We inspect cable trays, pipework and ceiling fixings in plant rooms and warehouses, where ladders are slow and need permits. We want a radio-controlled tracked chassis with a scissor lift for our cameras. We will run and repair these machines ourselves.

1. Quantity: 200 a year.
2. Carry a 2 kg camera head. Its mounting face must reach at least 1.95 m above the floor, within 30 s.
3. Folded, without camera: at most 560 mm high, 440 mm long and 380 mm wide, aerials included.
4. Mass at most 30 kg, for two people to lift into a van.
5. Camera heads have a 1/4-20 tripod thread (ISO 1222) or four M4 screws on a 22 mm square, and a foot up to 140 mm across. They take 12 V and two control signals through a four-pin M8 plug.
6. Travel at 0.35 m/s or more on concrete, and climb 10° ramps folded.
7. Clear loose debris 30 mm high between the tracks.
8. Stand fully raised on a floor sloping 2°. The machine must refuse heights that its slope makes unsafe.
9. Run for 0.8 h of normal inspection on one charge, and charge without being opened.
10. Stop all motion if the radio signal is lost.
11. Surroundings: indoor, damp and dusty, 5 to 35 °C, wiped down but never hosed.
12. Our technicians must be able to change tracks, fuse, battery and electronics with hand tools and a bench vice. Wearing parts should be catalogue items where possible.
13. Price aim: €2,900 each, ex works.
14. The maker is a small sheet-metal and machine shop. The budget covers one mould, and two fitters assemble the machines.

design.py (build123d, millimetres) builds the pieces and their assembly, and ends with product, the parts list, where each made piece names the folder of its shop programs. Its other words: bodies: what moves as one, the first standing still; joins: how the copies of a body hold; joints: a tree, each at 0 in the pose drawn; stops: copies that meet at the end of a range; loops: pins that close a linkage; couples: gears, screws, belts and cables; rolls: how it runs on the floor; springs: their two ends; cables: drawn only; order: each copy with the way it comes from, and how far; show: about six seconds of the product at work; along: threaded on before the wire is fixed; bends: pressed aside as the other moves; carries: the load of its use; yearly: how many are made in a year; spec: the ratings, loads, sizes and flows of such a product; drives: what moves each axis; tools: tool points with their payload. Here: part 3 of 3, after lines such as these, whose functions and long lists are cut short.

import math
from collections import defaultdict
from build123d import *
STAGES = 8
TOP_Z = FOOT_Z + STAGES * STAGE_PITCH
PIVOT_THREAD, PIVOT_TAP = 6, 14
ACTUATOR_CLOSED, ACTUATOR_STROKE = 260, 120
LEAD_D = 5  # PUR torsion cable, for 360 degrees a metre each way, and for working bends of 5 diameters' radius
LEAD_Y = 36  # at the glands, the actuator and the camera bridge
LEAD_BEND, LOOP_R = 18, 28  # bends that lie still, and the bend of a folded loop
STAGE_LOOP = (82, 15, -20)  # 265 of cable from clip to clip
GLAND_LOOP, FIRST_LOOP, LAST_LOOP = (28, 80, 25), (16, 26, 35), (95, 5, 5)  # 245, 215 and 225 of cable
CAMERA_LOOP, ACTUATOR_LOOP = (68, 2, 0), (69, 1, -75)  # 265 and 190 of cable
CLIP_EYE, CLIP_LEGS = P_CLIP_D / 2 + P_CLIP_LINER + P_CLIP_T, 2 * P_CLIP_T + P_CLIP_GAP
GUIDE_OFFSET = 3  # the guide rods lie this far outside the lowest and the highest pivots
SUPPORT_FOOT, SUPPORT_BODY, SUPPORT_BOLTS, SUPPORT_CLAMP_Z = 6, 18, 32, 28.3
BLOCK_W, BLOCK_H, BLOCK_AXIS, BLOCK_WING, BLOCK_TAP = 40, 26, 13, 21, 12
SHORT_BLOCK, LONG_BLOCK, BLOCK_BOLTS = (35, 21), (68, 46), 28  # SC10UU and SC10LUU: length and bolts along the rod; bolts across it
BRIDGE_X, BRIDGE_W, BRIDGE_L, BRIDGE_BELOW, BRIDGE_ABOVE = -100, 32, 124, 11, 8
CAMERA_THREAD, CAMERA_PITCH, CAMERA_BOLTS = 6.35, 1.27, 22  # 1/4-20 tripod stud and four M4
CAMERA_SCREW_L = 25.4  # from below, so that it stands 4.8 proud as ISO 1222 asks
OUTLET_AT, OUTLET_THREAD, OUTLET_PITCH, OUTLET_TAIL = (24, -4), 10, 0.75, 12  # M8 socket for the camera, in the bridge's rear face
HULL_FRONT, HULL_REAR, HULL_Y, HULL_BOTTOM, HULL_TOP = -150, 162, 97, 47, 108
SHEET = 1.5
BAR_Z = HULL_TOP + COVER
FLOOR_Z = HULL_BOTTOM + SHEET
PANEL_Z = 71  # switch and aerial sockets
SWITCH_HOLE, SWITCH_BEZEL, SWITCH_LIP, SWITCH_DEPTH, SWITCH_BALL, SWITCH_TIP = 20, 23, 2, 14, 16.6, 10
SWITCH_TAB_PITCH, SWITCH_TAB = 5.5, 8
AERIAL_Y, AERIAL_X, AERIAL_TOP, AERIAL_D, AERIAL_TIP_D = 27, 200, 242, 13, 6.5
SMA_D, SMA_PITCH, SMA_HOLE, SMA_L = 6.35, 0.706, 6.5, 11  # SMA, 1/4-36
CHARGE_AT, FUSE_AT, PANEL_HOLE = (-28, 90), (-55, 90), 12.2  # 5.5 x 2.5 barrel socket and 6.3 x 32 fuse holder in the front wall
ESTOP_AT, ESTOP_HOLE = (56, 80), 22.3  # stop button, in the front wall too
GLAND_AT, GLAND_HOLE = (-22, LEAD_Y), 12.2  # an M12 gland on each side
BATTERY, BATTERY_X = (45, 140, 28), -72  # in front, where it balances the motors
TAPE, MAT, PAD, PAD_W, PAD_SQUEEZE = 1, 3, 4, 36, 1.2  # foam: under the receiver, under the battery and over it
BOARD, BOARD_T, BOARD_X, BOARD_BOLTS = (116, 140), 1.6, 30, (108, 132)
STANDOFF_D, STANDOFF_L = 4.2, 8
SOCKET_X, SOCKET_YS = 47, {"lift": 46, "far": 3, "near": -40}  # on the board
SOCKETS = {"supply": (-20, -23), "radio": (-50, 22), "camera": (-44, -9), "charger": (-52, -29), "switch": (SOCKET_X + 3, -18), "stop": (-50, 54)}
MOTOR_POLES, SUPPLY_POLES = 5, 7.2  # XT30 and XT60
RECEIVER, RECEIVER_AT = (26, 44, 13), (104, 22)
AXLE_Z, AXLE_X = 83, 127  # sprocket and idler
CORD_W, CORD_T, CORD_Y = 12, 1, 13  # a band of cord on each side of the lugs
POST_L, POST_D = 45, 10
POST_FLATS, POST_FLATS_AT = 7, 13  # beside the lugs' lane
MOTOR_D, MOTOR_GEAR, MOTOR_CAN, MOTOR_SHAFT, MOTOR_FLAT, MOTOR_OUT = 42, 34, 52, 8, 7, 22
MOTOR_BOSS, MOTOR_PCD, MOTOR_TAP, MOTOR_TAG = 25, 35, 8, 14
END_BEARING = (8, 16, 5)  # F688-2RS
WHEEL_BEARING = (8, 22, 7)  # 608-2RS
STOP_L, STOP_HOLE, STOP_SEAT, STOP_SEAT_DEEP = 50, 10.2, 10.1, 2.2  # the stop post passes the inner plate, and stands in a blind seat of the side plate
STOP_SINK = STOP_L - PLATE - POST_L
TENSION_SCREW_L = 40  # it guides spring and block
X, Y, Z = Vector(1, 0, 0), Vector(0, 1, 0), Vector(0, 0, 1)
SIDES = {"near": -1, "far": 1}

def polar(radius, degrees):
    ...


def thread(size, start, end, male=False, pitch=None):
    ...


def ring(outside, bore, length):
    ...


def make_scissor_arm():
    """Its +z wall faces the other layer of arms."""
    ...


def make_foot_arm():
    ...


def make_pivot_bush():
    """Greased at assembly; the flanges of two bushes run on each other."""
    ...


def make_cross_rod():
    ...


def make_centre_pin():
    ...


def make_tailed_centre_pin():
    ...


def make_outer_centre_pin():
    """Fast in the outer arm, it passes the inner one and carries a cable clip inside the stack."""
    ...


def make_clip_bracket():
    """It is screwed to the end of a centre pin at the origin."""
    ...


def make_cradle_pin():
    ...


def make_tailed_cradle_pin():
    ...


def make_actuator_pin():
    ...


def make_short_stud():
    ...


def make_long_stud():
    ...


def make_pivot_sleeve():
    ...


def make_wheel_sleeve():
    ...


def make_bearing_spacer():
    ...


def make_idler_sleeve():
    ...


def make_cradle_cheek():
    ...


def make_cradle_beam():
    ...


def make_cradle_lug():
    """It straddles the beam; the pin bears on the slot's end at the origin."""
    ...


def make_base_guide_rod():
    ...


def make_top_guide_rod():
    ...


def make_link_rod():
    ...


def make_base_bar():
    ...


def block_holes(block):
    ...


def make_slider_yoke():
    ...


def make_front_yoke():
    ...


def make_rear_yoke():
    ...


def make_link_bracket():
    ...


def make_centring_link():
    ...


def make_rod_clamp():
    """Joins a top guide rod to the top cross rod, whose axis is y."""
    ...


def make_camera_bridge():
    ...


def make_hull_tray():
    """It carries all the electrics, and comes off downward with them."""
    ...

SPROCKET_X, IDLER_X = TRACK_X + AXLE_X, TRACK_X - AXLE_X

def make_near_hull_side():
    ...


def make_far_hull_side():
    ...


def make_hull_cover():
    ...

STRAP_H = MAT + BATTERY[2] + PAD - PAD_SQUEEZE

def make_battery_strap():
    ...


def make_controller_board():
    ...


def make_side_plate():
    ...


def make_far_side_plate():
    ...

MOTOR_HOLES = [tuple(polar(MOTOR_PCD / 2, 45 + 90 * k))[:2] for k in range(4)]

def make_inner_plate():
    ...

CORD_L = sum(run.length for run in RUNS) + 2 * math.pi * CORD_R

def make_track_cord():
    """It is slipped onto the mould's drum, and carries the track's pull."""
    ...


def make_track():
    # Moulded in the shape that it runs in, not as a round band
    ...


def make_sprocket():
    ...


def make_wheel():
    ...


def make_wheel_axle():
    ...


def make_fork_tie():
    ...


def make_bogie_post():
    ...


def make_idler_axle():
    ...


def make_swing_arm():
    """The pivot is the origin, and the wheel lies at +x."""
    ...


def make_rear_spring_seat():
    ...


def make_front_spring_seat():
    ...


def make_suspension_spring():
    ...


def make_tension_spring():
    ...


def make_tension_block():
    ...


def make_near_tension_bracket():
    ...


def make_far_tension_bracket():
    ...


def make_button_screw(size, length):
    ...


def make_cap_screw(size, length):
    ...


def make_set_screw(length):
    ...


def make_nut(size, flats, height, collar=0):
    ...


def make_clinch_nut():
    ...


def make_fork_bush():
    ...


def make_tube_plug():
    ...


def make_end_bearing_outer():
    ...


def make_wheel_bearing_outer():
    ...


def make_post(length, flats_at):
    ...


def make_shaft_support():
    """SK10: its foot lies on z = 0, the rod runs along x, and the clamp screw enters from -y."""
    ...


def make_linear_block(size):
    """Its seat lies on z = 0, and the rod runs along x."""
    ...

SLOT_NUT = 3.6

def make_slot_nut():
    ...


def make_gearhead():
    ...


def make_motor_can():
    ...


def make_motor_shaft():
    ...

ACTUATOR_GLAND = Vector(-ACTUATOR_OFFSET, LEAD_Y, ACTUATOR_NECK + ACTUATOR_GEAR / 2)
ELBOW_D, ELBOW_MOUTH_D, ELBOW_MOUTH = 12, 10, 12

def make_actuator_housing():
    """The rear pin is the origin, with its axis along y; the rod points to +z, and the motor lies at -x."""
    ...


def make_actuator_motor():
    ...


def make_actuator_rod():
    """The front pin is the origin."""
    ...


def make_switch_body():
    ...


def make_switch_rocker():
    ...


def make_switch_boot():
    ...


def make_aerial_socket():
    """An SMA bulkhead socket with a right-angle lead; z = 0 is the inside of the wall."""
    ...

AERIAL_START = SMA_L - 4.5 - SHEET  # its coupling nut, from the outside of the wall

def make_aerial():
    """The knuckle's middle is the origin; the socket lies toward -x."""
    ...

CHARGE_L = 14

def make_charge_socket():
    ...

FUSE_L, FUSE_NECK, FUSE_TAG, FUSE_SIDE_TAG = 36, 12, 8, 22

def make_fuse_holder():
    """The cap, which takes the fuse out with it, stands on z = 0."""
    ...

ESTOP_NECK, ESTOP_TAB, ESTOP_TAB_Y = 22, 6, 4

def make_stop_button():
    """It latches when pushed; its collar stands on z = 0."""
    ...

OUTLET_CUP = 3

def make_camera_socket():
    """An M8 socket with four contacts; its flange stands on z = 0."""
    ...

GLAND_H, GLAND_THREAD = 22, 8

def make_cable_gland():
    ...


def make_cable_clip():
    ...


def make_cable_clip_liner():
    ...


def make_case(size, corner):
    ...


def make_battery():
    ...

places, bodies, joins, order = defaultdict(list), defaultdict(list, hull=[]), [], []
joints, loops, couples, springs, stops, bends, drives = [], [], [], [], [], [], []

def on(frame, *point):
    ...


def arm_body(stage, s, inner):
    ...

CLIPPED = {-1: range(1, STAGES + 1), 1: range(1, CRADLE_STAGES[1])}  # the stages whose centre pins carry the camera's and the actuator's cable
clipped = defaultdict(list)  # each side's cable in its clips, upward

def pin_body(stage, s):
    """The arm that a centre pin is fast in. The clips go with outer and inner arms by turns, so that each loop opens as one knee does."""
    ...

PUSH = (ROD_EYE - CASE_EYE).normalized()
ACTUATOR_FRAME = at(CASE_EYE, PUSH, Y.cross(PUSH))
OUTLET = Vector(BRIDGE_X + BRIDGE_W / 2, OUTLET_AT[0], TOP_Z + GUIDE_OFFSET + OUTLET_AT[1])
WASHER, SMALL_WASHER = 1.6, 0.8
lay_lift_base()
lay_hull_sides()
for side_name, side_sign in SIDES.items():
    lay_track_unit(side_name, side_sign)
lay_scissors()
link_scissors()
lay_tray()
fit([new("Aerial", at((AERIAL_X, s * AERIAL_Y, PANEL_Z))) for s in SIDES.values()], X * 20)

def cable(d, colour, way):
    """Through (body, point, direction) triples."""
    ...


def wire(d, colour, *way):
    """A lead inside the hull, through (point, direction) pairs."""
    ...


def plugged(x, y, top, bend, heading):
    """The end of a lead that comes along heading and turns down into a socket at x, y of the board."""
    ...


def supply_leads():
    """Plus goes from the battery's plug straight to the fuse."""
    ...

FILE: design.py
def motor_leads():
    """Each makes a loop over the board, and is about 80 longer than the lowered tray needs."""
    bend, tag_y, leads = 12, HULL_Y - MOTOR_GEAR - MOTOR_CAN - 3, []
    for side, s in SIDES.items():
        for k, colour in ((1, "red"), (-1, "black")):
            tag, y = Vector(SPROCKET_X - 2, s * tag_y, AXLE_Z + k * MOTOR_TAG), SOCKET_YS[side] + s * k * MOTOR_POLES / 2
            back, z, end = y + 2 * bend, AXLE_Z + MOTOR_TAG + 2 * k + 1, plugged(SOCKET_X, y, 11, bend, X)
            turn, down = BOARD_X - bend, end[-1][0]
            leads.append(wire(2.5, colour, (tag, -X), ((down.X - bend, back, z), -X), ((turn, back, z), -X), ((turn - bend, y + bend, z), -Y), ((turn, y, z), X),
                              ((down.X - bend, y, z), X), ((down.X, y, z - bend), -Z), end[-1]))
    return leads


def small_leads():
    leads, tab, receiver = [], HULL_REAR - SWITCH_DEPTH - SWITCH_TAB, Vector(*RECEIVER_AT, FLOOR_Z + TAPE)
    for k, s in enumerate(SIDES.values()):
        x, y = SOCKETS["switch"]
        leads.append(wire(1.8, "red", ((tab, 0, PANEL_Z + k * SWITCH_TAB_PITCH), -X), ((SPROCKET_X - MOTOR_D / 2, 0, PANEL_Z + k * SWITCH_TAB_PITCH), -X), *plugged(x, y + s * 1.25, 7, 8 + 3 * k, -X)))
        x, y = SOCKETS["charger"]
        tag = Vector(HULL_FRONT + CHARGE_L + 4.5, CHARGE_AT[0] + 3 * s, CHARGE_AT[1])
        leads.append(wire(1.8, "red" if s < 0 else "black", (tag, X), ((BATTERY_X, tag.Y, FLOOR_Z + STRAP_H + 2), X), *plugged(x, y + s * 2, 11, 12, X)))
        x, y = SOCKETS["stop"]
        tag = Vector(HULL_FRONT + ESTOP_NECK + ESTOP_TAB, ESTOP_AT[0] + ESTOP_TAB_Y * s, ESTOP_AT[1])
        leads.append(wire(1.8, "red", (tag, X), ((BATTERY_X, y + s * 2, HULL_TOP - 11), X), *plugged(x, y + s * 2, 7, 12, X)))  # over the actuator's cable
        jack, start = Vector(HULL_REAR - SHEET - 4.5, s * AERIAL_Y, PANEL_Z - 2.5), receiver + Vector(RECEIVER[0] / 2, s * 5, RECEIVER[2] / 2)
        across = [((SPROCKET_X - 5, start.Y - 10, start.Z), -Y), ((SPROCKET_X - 5, jack.Y + 10, start.Z), -Y)] * (s < 0)
        leads.append(wire(1.2, "grey", (start, X), *across, ((jack.X - 9, jack.Y, start.Z), X), (jack, Z)))
    top = receiver + Vector(-8, 0, RECEIVER[2])
    return [*leads, wire(2.5, "black", (top, Z), (top + (Z - X) * 12, -X), *plugged(*SOCKETS["radio"], 7, 11, -X))]


def lift_cable(s, inside, upper_loops, holds, rest=()):
    """From a socket on the board through a gland, and up the stack in loops to the rear and to the front by turns. It crosses each pivot square to the pin, so the stroke bends it."""
    gland = Vector(GLAND_AT[0], s * GLAND_AT[1], BAR_Z + GLAND_H)
    way = [("hull", p, -Vector(v)) for p, v in reversed([(gland, -Z), (gland - Z * (GLAND_H + GLAND_THREAD), -Z), *inside])]
    stage_loops = [(pin_body(stage, s), STAGE_LOOP) for stage in range(2, len(holds) - len(upper_loops))]
    for k, (body, (reach, rise, tilt)) in enumerate([("hull", GLAND_LOOP), ("inner 2", FIRST_LOOP), *stage_loops, *upper_loops]):
        start, end, out = way[-1][1], holds[k][0][1], X * (-1) ** k
        middle = start + out * reach + Y * (end - start).Y / 2 + Z * rise
        for spoke in (polar(LOOP_R, tilt - 45), polar(LOOP_R, tilt + 45)):
            way.append((body, middle + out * spoke.X + Z * spoke.Y, Z * spoke.X - out * spoke.Y))
        way += holds[k]
    return cable(LEAD_D, "black", [*way, *rest])


def service_loop(s, reach):
    """Under a gland, a cable runs to x = reach and turns back on its far side."""
    x, y, z = GLAND_AT[0], s * GLAND_AT[1], BAR_Z - GLAND_THREAD - LEAD_BEND
    way, turn = X * math.copysign(1, reach - x), Vector(reach, y, z)
    return [(Vector(x, y, z) + way * LEAD_BEND, way), (turn, way), (turn + (way + Y) * LEAD_BEND, Y), (turn + Y * 2 * LEAD_BEND, -way)]


def to_actuator():
    return [("actuator", on(ACTUATOR_FRAME, *(ACTUATOR_GLAND + X * ELBOW_MOUTH)), PUSH.cross(Y))]


def to_camera():
    """Past its last clip the cable lies still. It turns about in front of the bridge, and enters it."""
    start, end = on(places["Camera bridge"][0], -BRIDGE_W / 2, -LEAD_Y, -BRIDGE_BELOW - CLIP_EYE), OUTLET - X * BRIDGE_W
    across = (end - start).normalized()
    way = [(start, -X), (start + (across - X) * LEAD_BEND, across), (end - (across + X) * LEAD_BEND, across), (end, X), (OUTLET - X * (OUTLET_TAIL + OUTLET_CUP), X)]
    return [("top", p, v) for p, v in way]


# Rails: 12 V (9.6 to 12.6), 25 A, from the 3S battery through its XT60 plug, the 30 A fuse in the front wall, leads of 4 mm2, J1 and the 30 A relay K1;
#   5 V, 0.2 A, from the regulator; 3.3 V, 1 mA, for the tilt sensor.
# The main switch (J7) and the stop button's opening contact (J6) carry only K1's coil, in series behind a 0.5 A resettable fuse, and each cuts every drive.
#   When the power returns, the controller waits until the radio's levers stand at rest. The charging socket feeds J8, a 3 A resettable fuse and a diode, so it is never live.
# Near and far track motor, 4.4 A rated and 11 A peak: a 35 A bridge and a shunt each, sockets J3 and J2, two leads of 1.5 mm2 each.
#   The controller allows 11 A for a second and then 4.4 A, and ramps the speed at 1 m/s2 at most.
# Lift actuator, 5 A, with end switches and a potentiometer: a bridge, a shunt and a 6 A resettable fuse, socket J4, a cable of 2 x 0.75 and 3 x 0.14 mm2.
#   The controller stops it at a quarter over the current that the rated load takes at that height; in lowering it stops and backs off when the load comes off the rod.
# Tilt: fully raised with 2 kg, the robot tips at 5.6 degrees. From the tilt sensor and the potentiometer the controller gives only a height at which the
#   tipping angle is twice the slope (all of it within 2.5 degrees), and it locks the tracks unless the lift is folded.
# Camera: 12 V through a 2 A resettable fuse, and the pan and tilt signals, from J9 by a cable of 4 x 0.34 mm2 to the M8 socket. It sends its video by its own radio.
# Receiver: 5 V and the serial line at J5, which the camera's plug does not fit, and a coaxial lead to each aerial socket. Without its signal the controller stops all three bridges.
cables = [
    *supply_leads(), *motor_leads(), *small_leads(),
    lift_cable(1, [*service_loop(1, BATTERY_X), *plugged(SOCKET_X, SOCKET_YS["lift"], 13, LEAD_BEND, X)],
               [(pin_body(CLIPPED[1][-1], 1), ACTUATOR_LOOP)], [*clipped[1], to_actuator()]),
    lift_cable(-1, [*service_loop(-1, BOARD_X + LEAD_BEND), *plugged(*SOCKETS["camera"], 7, LEAD_BEND, -X)],
               [(arm_body(STAGES, -1, True), LAST_LOOP), (arm_body(STAGES, -1, False), CAMERA_LOOP)], clipped[-1], to_camera()),
]


def copies(piece, shape):
    return [place * shape for place in places[piece]]


if __name__ == "__main__":
    assembly = Compound(children=[
        *copies("Scissor arm", make_scissor_arm()),  # Scissor arm
        *copies("Foot arm", make_foot_arm()),  # Foot arm
        *copies("Pivot bush", make_pivot_bush()),  # Pivot bush
        *copies("Cross rod", make_cross_rod()),  # Cross rod
        *copies("Centre pin", make_centre_pin()),  # Centre pin
        *copies("Tailed centre pin", make_tailed_centre_pin()),  # Tailed centre pin
        *copies("Outer centre pin", make_outer_centre_pin()),  # Outer centre pin
        *copies("Clip bracket", make_clip_bracket()),  # Clip bracket
        *copies("Cradle pin", make_cradle_pin()),  # Cradle pin
        *copies("Tailed cradle pin", make_tailed_cradle_pin()),  # Tailed cradle pin
        *copies("Actuator pin", make_actuator_pin()),  # Actuator pin
        *copies("Short stud", make_short_stud()),  # Short stud
        *copies("Long stud", make_long_stud()),  # Long stud
        *copies("Pivot sleeve", make_pivot_sleeve()),  # Pivot sleeve
        *copies("Cradle cheek", make_cradle_cheek()),  # Cradle cheek
        *copies("Cradle beam", make_cradle_beam()),  # Cradle beam
        *copies("Cradle lug", make_cradle_lug()),  # Cradle lug
        *copies("Base guide rod", make_base_guide_rod()),  # Base guide rod

        *copies("Top guide rod", make_top_guide_rod()),  # Top guide rod
        *copies("Base bar", make_base_bar()),  # Base bar
        *copies("Slider yoke", make_slider_yoke()),  # Slider yoke
        *copies("Front yoke", make_front_yoke()),  # Front yoke
        *copies("Rear yoke", make_rear_yoke()),  # Rear yoke
        *copies("Link bracket", make_link_bracket()),  # Link bracket
        *copies("Centring link", make_centring_link()),  # Centring link
        *copies("Link rod", make_link_rod()),  # Link rod
        *copies("Rod clamp", make_rod_clamp()),  # Rod clamp
        *copies("Camera bridge", make_camera_bridge()),  # Camera bridge
        *copies("Hull tray", make_hull_tray()),  # Hull tray
        *copies("Near hull side", make_near_hull_side()),  # Near hull side
        *copies("Far hull side", make_far_hull_side()),  # Far hull side
        *copies("Hull cover", make_hull_cover()),  # Hull cover
        *copies("Battery strap", make_battery_strap()),  # Battery strap
        *copies("Controller board", make_controller_board()),  # Controller board
        *copies("Side plate", make_side_plate()),  # Side plate
        *copies("Far side plate", make_far_side_plate()),  # Far side plate
        *copies("Inner plate", make_inner_plate()),  # Inner plate
        *copies("Track", make_track()),  # Track
        *copies("Sprocket", make_sprocket()),  # Sprocket
        *copies("Wheel", make_wheel()),  # Wheel
        *copies("Wheel axle", make_wheel_axle()),  # Wheel axle
        *copies("Wheel sleeve", make_wheel_sleeve()),  # Wheel sleeve
        *copies("Bearing spacer", make_bearing_spacer()),  # Bearing spacer
        *copies("Idler axle", make_idler_axle()),  # Idler axle
        *copies("Idler sleeve", make_idler_sleeve()),  # Idler sleeve
        *copies("Fork tie", make_fork_tie()),  # Fork tie
        *copies("Bogie post", make_bogie_post()),  # Bogie post
        *copies("Swing arm", make_swing_arm()),  # Swing arm
        *copies("Rear spring seat", make_rear_spring_seat()),  # Rear spring seat
        *copies("Front spring seat", make_front_spring_seat()),  # Front spring seat
        *copies("Suspension spring", make_suspension_spring()),  # Suspension spring
        *copies("Tension spring", make_tension_spring()),  # Tension spring
        *copies("Tension block", make_tension_block()),  # Tension block
        *copies("Near tension bracket", make_near_tension_bracket()),  # Near tension bracket
        *copies("Far tension bracket", make_far_tension_bracket()),  # Far tension bracket
        *copies("Pivot washer", ring(18, 6.4, WASHER)),  # Pivot washer
        *copies("Swing arm bush", make_fork_bush()),  # Swing arm bush
        *copies("Tube plug", make_tube_plug()),  # Tube plug
        *copies("Plate post", make_post(POST_L, POST_FLATS_AT)),  # Plate post
        *copies("Stop post", make_post(STOP_L, POST_FLATS_AT + STOP_SINK)),  # Stop post
        *copies("Shaft support", make_shaft_support()),  # Shaft support
        *copies("Linear block", make_linear_block(SHORT_BLOCK)),  # Linear block
        *copies("Long linear block", make_linear_block(LONG_BLOCK)),  # Long linear block
        *copies("Track cord", make_track_cord()),  # Track cord
        *copies("Slot nut", make_slot_nut()),  # Slot nut
        *copies("Sprocket bearing inner ring", ring(10.6, END_BEARING[0], END_BEARING[2])),  # Sprocket bearing inner ring
        *copies("Sprocket bearing outer ring", make_end_bearing_outer()),  # Sprocket bearing outer ring
        *copies("Track motor gearhead", make_gearhead()),  # Track motor gearhead
        *copies("Track motor can", make_motor_can()),  # Track motor can
        *copies("Track motor shaft", make_motor_shaft()),  # Track motor shaft
        *copies("Lift actuator housing", make_actuator_housing()),  # Lift actuator housing
        *copies("Lift actuator motor", make_actuator_motor()),  # Lift actuator motor
        *copies("Lift actuator rod", make_actuator_rod()),  # Lift actuator rod
        *copies("Main switch body", make_switch_body()),  # Main switch body
        *copies("Main switch rocker", make_switch_rocker()),  # Main switch rocker
        *copies("Main switch boot", make_switch_boot()),  # Main switch boot
        *copies("Aerial", make_aerial()),  # Aerial
        *copies("Aerial socket", make_aerial_socket()),  # Aerial socket
        *copies("Aerial socket nut", make_nut(SMA_D, 8, 2)),  # Aerial socket nut
        *copies("Charging socket", make_charge_socket()),  # Charging socket
        *copies("Charging socket nut", make_nut(12, 14, 4.3)),  # Charging socket nut
        *copies("Fuse holder", make_fuse_holder()),  # Fuse holder
        *copies("Fuse holder nut", make_nut(12, 14, 4.3)),  # Fuse holder nut
        *copies("Stop button", make_stop_button()),  # Stop button
        *copies("Stop button nut", make_nut(22, 27, 4)),  # Stop button nut
        *copies("Camera socket", make_camera_socket()),  # Camera socket
        *copies("Battery", make_battery()),  # Battery
        *copies("Battery mat", make_case((*BATTERY[:2], MAT), 0)),  # Battery mat
        *copies("Battery pad", make_case((PAD_W, PAD_W, PAD), 0)),  # Battery pad
        *copies("Receiver", make_case(RECEIVER, 1)),  # Receiver
        *copies("Receiver tape", make_case((RECEIVER[0] - 4, RECEIVER[1] - 4, TAPE), 0)),  # Receiver tape
        *copies("Pivot screw, thread lock", make_button_screw(6, 12)),  # Pivot screw, thread lock
        *copies("Plate screw, thread lock", make_button_screw(6, 16)),  # Plate screw, thread lock
        *copies("Axle screw, thread lock", make_button_screw(5, 10)),  # Axle screw, thread lock
        *copies("Slider screw, thread lock", make_button_screw(5, 10)),  # Slider screw, thread lock
        *copies("Clip screw, thread lock", make_button_screw(5, 10)),  # Clip screw, thread lock
        *copies("Clip bracket screw, thread lock", make_button_screw(5, 16)),  # Clip bracket screw, thread lock
        *copies("Link screw, thread lock", make_button_screw(5, 8)),  # Link screw, thread lock
        *copies("Deck screw, thread lock", make_button_screw(5, 12)),  # Deck screw, thread lock
        *copies("Motor screw, thread lock", make_button_screw(4, 10)),  # Motor screw, thread lock
        *copies("Tie screw, thread lock", make_button_screw(4, 10)),  # Tie screw, thread lock
        *copies("Sprocket screw, thread lock", make_button_screw(4, 8)),  # Sprocket screw, thread lock
        *copies("Hull screw, thread lock", make_button_screw(4, 8)),  # Hull screw, thread lock
        *copies("Board screw, thread lock", make_button_screw(3, 6)),  # Board screw, thread lock
        *copies("Support screw, thread lock", make_cap_screw(5, 12)),  # Support screw, thread lock
        *copies("Support clamp screw, thread lock", make_cap_screw(4, 12)),  # Support clamp screw, thread lock
        *copies("Tension screw", make_cap_screw(6, TENSION_SCREW_L)),  # Tension screw
        *copies("Camera screw, thread lock", make_cap_screw(CAMERA_THREAD, CAMERA_SCREW_L)),  # Camera screw, thread lock
        *copies("Sprocket set screw, thread lock", make_set_screw(10)),  # Sprocket set screw, thread lock
        *copies("Clamp set screw, thread lock", make_set_screw(6)),  # Clamp set screw, thread lock
        *copies("Lock nut M6", make_nut(6, 10, 5.2, 1.8)),  # Lock nut M6
        *copies("Deck nut", make_nut(5, 8, 4.7)),  # Deck nut
        *copies("Gland nut", make_nut(12, 18, 6)),  # Gland nut
        *copies("Washer M6", ring(12, 6.4, WASHER)),  # Washer M6
        *copies("Washer M4", ring(9, 4.3, SMALL_WASHER)),  # Washer M4
        *copies("Clinch nut M4", make_clinch_nut()),  # Clinch nut M4
        *copies("Board standoff", ring(STANDOFF_D, 3, STANDOFF_L)),  # Board standoff
        *copies("Wheel bearing inner ring", ring(12.5, WHEEL_BEARING[0], WHEEL_BEARING[2])),  # Wheel bearing inner ring
        *copies("Wheel bearing outer ring", make_wheel_bearing_outer()),  # Wheel bearing outer ring
        *copies("Cable gland", make_cable_gland()),  # Cable gland
        *copies("Cable clip", make_cable_clip()),  # Cable clip
        *copies("Cable clip liner", make_cable_clip_liner()),  # Cable clip liner
    ])


def made(name, material, finish=None, **more):
    return name, {"folder": name.lower().replace(" ", "_"), "material": material, "finish": finish or material, **more}


def standard(name, size):
    return name, {"bought": size, **({"finish": "stainless steel"} if size.startswith("ISO") else {})}


def unit(name, bought, material, finish, grams, *threads, **more):
    return name, {"bought": bought, "material": material, "finish": finish, "grams": grams, **({"threads": list(threads)} if threads else {}), **more}


FLANGED_BEARING = "flanged ball bearing F688-2RS, 8 x 16 x 5"
SEALED_BEARING = "sealed deep groove ball bearing 608-2RS, 8 x 22 x 7"
GEAR_MOTOR = "planetary gear motor 42 mm, short, 12 V 53 W, 150 rpm, 2 N m, 33:1, with suppression capacitors"
ACTUATOR = "electric linear actuator 12 V 5 A, 3000 N, 5 mm/s, stroke 120, self-locking, with end switches, potentiometer and elbow cable gland"
P_CLIP = "P-clip 5 mm, band 12 wide, rubber-lined steel, M5"
SWITCH = "round rocker switch, hole 20, 16 A 12 V, with clear boot"
PANEL_NUT = ("panel nut M12 x 1", "brass", "nickel", 2, thread(12, (0, 0, 0), (0, 0, 4.3), pitch=1))

product = {
    "name": "Tracked inspection robot with scissor lift",
    "yearly": 200,
    "pieces": dict([
        made("Scissor arm", "stainless steel 304", "polished stainless steel"),
        made("Foot arm", "stainless steel 304", "polished stainless steel"),
        made("Pivot bush", "phosphor bronze"),
        made("Cross rod", "stainless steel 303", "polished stainless steel"),
        made("Centre pin", "stainless steel 303"),
        made("Tailed centre pin", "stainless steel 303"),
        made("Outer centre pin", "stainless steel 303"),
        made("Clip bracket", "aluminium 6061-T6"),
        made("Cradle pin", "stainless steel 303"),
        made("Tailed cradle pin", "stainless steel 303"),
        made("Actuator pin", "stainless steel 303"),
        made("Short stud", "stainless steel 303"),
        made("Long stud", "stainless steel 303"),
        made("Pivot sleeve", "aluminium 6061-T6"),
        made("Cradle cheek", "stainless steel 304"),
        made("Cradle beam", "stainless steel 304"),
        made("Cradle lug", "stainless steel 304"),
        made("Base guide rod", "hardened shaft steel", "chrome"),
        made("Top guide rod", "hardened shaft steel", "chrome"),
        made("Base bar", "aluminium 6063-T6"),
        made("Slider yoke", "stainless steel 304"),
        made("Front yoke", "stainless steel 304"),
        made("Rear yoke", "stainless steel 304"),
        made("Link bracket", "stainless steel 304"),
        made("Centring link", "acetal (POM)", "black plastic"),
        made("Link rod", "hardened shaft steel", "chrome"),
        made("Rod clamp", "aluminium 6061-T6"),
        made("Camera bridge", "aluminium 6061-T6"),
        made("Hull tray", "steel DC01", "black paint"),
        made("Near hull side", "steel DC01", "black paint"),
        made("Far hull side", "steel DC01", "black paint"),
        made("Hull cover", "stainless steel 304"),
        made("Battery strap", "aluminium 5052-H32"),
        made("Controller board", "FR4", "green"),
        made("Side plate", "aluminium 5052-H32"),
        made("Far side plate", "aluminium 5052-H32"),
        made("Inner plate", "aluminium 5052-H32"),
        made("Track", "rubber CR", "black rubber"),
        made("Sprocket", "aluminium 6061-T6"),
        made("Wheel", "acetal (POM)", "white plastic"),
        made("Wheel axle", "stainless steel 303"),
        made("Wheel sleeve", "aluminium 6061-T6"),
        made("Bearing spacer", "aluminium 6061-T6"),
        made("Idler axle", "stainless steel 303"),
        made("Idler sleeve", "aluminium 6061-T6"),
        made("Fork tie", "aluminium 6061-T6"),
        made("Bogie post", "stainless steel 303"),
        made("Swing arm", "wear steel 450 HB", "zinc steel"),
        made("Rear spring seat", "aluminium 6061-T6"),
        made("Front spring seat", "aluminium 6061-T6"),
        made("Suspension spring", "spring steel", "black paint"),
        made("Tension spring", "spring steel", "#2f62c0 paint"),
        made("Tension block", "acetal (POM)", "white plastic"),
        made("Near tension bracket", "stainless steel 304"),
        made("Far tension bracket", "stainless steel 304"),
        unit("Pivot washer", "large washer ISO7093 M6, 18 x 1.6, stainless", "stainless steel", "stainless steel", 2.8),
        unit("Swing arm bush", "flanged plain bush 10 x 12 x 4, flange 18, plastic", "filled pa6 with solid lubricant", "dark grey plastic", 0.4),
        unit("Tube plug", "tube end plug for tube 40 x 20 x 0.8", "polyethylene", "black plastic", 4.2),
        unit("Plate post", "round standoff M6 x 45, female-female, outside 10, stainless", "stainless steel", "stainless steel", 21, thread(6, (0, 0, 0), (0, 0, PIVOT_TAP)), thread(6, (0, 0, POST_L), (0, 0, POST_L - PIVOT_TAP))),
        unit("Stop post", "round standoff M6 x 50, female-female, outside 10, stainless", "stainless steel", "stainless steel", 24, thread(6, (0, 0, 0), (0, 0, PIVOT_TAP)), thread(6, (0, 0, STOP_L), (0, 0, STOP_L - PIVOT_TAP))),
        unit("Shaft support", "shaft support SK10, slit clamp", "aluminium", "aluminium", 24, thread(4, (0, 0.6, SUPPORT_CLAMP_Z), (0, SUPPORT_BODY / 2, SUPPORT_CLAMP_Z))),
        unit("Linear block", "linear bearing block SC10UU, 372 N", "aluminium", "aluminium", 92, *[thread(5, (x, y, 0), (x, y, BLOCK_TAP)) for x, y in block_holes(SHORT_BLOCK)]),
        unit("Long linear block", "linear bearing block SC10LUU, 588 N", "aluminium", "aluminium", 180, *[thread(5, (x, y, 0), (x, y, BLOCK_TAP)) for x, y in block_holes(LONG_BLOCK)]),
        unit("Track cord", f"endless woven flat belt, polyester cord with nylon fabric facing, {CORD_W} x {CORD_T} x {CORD_L:.0f}", "polyester fabric", "black", 9),
        unit("Slot nut", "sliding T-slot nut, slot 6, M5, steel", "mild steel", "zinc steel", 2.6, thread(5, (0, 0, 1), (0, 0, -SLOT_NUT))),
        unit("Sprocket bearing inner ring", FLANGED_BEARING, "bearing steel", "steel", 1.5),
        unit("Sprocket bearing outer ring", FLANGED_BEARING, "bearing steel", "steel", 3),
        unit("Wheel bearing inner ring", SEALED_BEARING, "bearing steel", "steel", 4),
        unit("Wheel bearing outer ring", SEALED_BEARING, "bearing steel", "steel", 8),
        unit("Track motor gearhead", GEAR_MOTOR, "steel and zinc", "steel", 245, *[thread(4, (x, y, 0), (x, y, -MOTOR_TAP)) for x, y in MOTOR_HOLES]),
        unit("Track motor can", GEAR_MOTOR, "zinc steel", "grey zinc steel", 270),
        unit("Track motor shaft", GEAR_MOTOR, "steel C45", "steel", 12),
        unit("Lift actuator housing", ACTUATOR, "aluminium and zinc", "dark grey paint", 620),
        unit("Lift actuator motor", ACTUATOR, "steel", "black paint", 340),
        unit("Lift actuator rod", ACTUATOR, "stainless steel", "chrome", 330),
        unit("Main switch body", SWITCH, "pa6", "black plastic", 4.5),
        unit("Main switch rocker", SWITCH, "pc", "red plastic", 1.5),
        unit("Main switch boot", SWITCH, "silicone", "clear", 1),
        unit("Aerial", "swivel aerial 2.4 GHz, 5 dBi, SMA", "TPE", "black plastic", 22, thread(SMA_D, (HULL_REAR + AERIAL_START - AERIAL_X, 0, 0), (HULL_REAR + AERIAL_START - AERIAL_X + 4.5, 0, 0), pitch=SMA_PITCH)),
        unit("Aerial socket", "SMA bulkhead socket, right angle, on a coaxial lead", "brass", "gold", 4, thread(SMA_D, (0, 0, 0), (0, 0, SMA_L), True, SMA_PITCH)),
        unit("Aerial socket nut", "SMA panel nut 1/4-36", "brass", "gold", 0.4, thread(SMA_D, (0, 0, 0), (0, 0, 2), pitch=SMA_PITCH)),
        unit("Charging socket", "charging jack 5.5 x 2.5 with an M12 neck, 24 V 5 A", "pa6", "black plastic", 2.6, thread(12, (0, 0, -CHARGE_L), (0, 0, 0), True, 1)),
        unit("Charging socket nut", *PANEL_NUT),
        unit("Fuse holder", "panel fuse holder 6.3 x 32 with an M12 neck, 32 V 30 A, with its 30 A fuse", "pa6", "black plastic", 11, thread(12, (0, 0, -FUSE_NECK), (0, 0, 0), True, 1)),
        unit("Fuse holder nut", *PANEL_NUT),
        unit("Stop button", "emergency-stop button 22 mm, one-piece, with an M22 neck, latching, twist to release, one normally closed contact", "pa6", "red plastic", 25, thread(22, (0, 0, -ESTOP_NECK), (0, 0, 0), True, 1.5)),
        unit("Stop button nut", "panel nut M22 x 1.5", "pa6", "black plastic", 1.1, thread(22, (0, 0, 0), (0, 0, 4), pitch=1.5)),
        unit("Camera socket", "circular connector M8 A, 4 pins, panel, front mount, 30 V, 3 A", "brass, nickel plated", "nickel", 6.3, thread(OUTLET_THREAD, (0, 0, -OUTLET_TAIL), (0, 0, 0), True, OUTLET_PITCH)),
        unit("Battery", "lithium polymer battery pack 3S, 11.1 V 5 Ah, with XT60 socket, 40 A protection board, balancer and thermistor", "lithium polymer", "blue plastic", 390),
        unit("Battery mat", "self-adhesive foam sheet 3 mm, 45 x 140", "foam", "grey", 2.5),
        unit("Battery pad", "self-adhesive foam sheet 4 mm, 36 x 36", "foam", "grey", 0.8),
        unit("Receiver", "radio control receiver 2.4 GHz, 5 V, serial output, two aerial leads", "ABS", "black plastic", 15),
        unit("Receiver tape", "double-sided foam tape 1 mm, 22 x 40", "foam", "grey", 0.6),
        unit("Cable clip", P_CLIP, "mild steel", "zinc steel", 4.2),
        unit("Cable clip liner", P_CLIP, "rubber", "black rubber", 0.6, flexible=True),
        unit("Tension screw", "socket cap screw M6 x 40, fully threaded, stainless, with thread lock", "stainless steel", "stainless steel", 10, thread(6, (0, 0, 0), (0, 0, -TENSION_SCREW_L), True)),
        unit("Camera screw, thread lock", "socket cap screw 1/4-20 x 1 in, stainless", "stainless steel", "stainless steel", 7.5, thread(CAMERA_THREAD, (0, 0, 0), (0, 0, -CAMERA_SCREW_L), True)),
        standard("Pivot screw, thread lock", "ISO7380 M6x12"),
        standard("Plate screw, thread lock", "ISO7380 M6x16"),
        standard("Axle screw, thread lock", "ISO7380 M5x10"),
        standard("Slider screw, thread lock", "ISO7380 M5x10"),
        standard("Clip screw, thread lock", "ISO7380 M5x10"),
        standard("Clip bracket screw, thread lock", "ISO7380 M5x16"),
        standard("Link screw, thread lock", "ISO7380 M5x8"),
        standard("Deck screw, thread lock", "ISO7380 M5x12"),
        standard("Motor screw, thread lock", "ISO7380 M4x10"),
        standard("Tie screw, thread lock", "ISO7380 M4x10"),
        standard("Sprocket screw, thread lock", "ISO7380 M4x8"),
        standard("Hull screw, thread lock", "ISO7380 M4x8"),
        standard("Board screw, thread lock", "ISO7380 M3x6"),
        standard("Support screw, thread lock", "ISO4762 M5x12"),
        standard("Support clamp screw, thread lock", "ISO4762 M4x12"),
        standard("Sprocket set screw, thread lock", "ISO4026 M5x10"),
        standard("Clamp set screw, thread lock", "ISO4026 M5x6"),
        standard("Lock nut M6", "ISO7040 M6"),
        standard("Deck nut", "ISO4032 M5"),
        standard("Gland nut", "ISO4035 M12x1.5"),
        standard("Washer M6", "ISO7089 M6"),
        standard("Washer M4", "ISO7089 M4"),
        standard("Clinch nut M4", "CLINCH M4"),
        standard("Board standoff", "STANDOFF M3x8"),
        standard("Cable gland", "GLAND M12"),
    ]),
    "bodies": dict(bodies),
    "joins": joins,
    "joints": joints,
    "stops": stops,
    "loops": loops,
    "couples": couples,
    "springs": springs,
    "bends": bends,
    "drives": drives,
    "cables": cables,
    "order": order,
    "rolls": {"along": [1, 0, 0], "wheels": []},
    "tools": [{"on": "Camera bridge-1", "at": [BRIDGE_X, 0, TOP_Z + GUIDE_OFFSET + BRIDGE_ABOVE], "payload_kg": 2}],
    "carries": [{"on": ["Camera bridge-1"], "newtons": 20}],
    "show": [
        {"move": {"roll": -300, "near sprocket": -650, "far sprocket": -650}, "seconds": 1.5},
        {"move": {"lift": ACTUATOR_STROKE}, "seconds": 2.5},
        {"move": {"lift": 0}, "seconds": 2},
    ],
    "spec": {
        "grams": 22000,
        "use": "vehicle",
        "volts": 12,
        "watts": 50,  # mean draw on a round of inspection
        "run_hours": 0.8,
        "mates": [["Camera screw, thread lock-1", "1/4-20"]],
    },
}
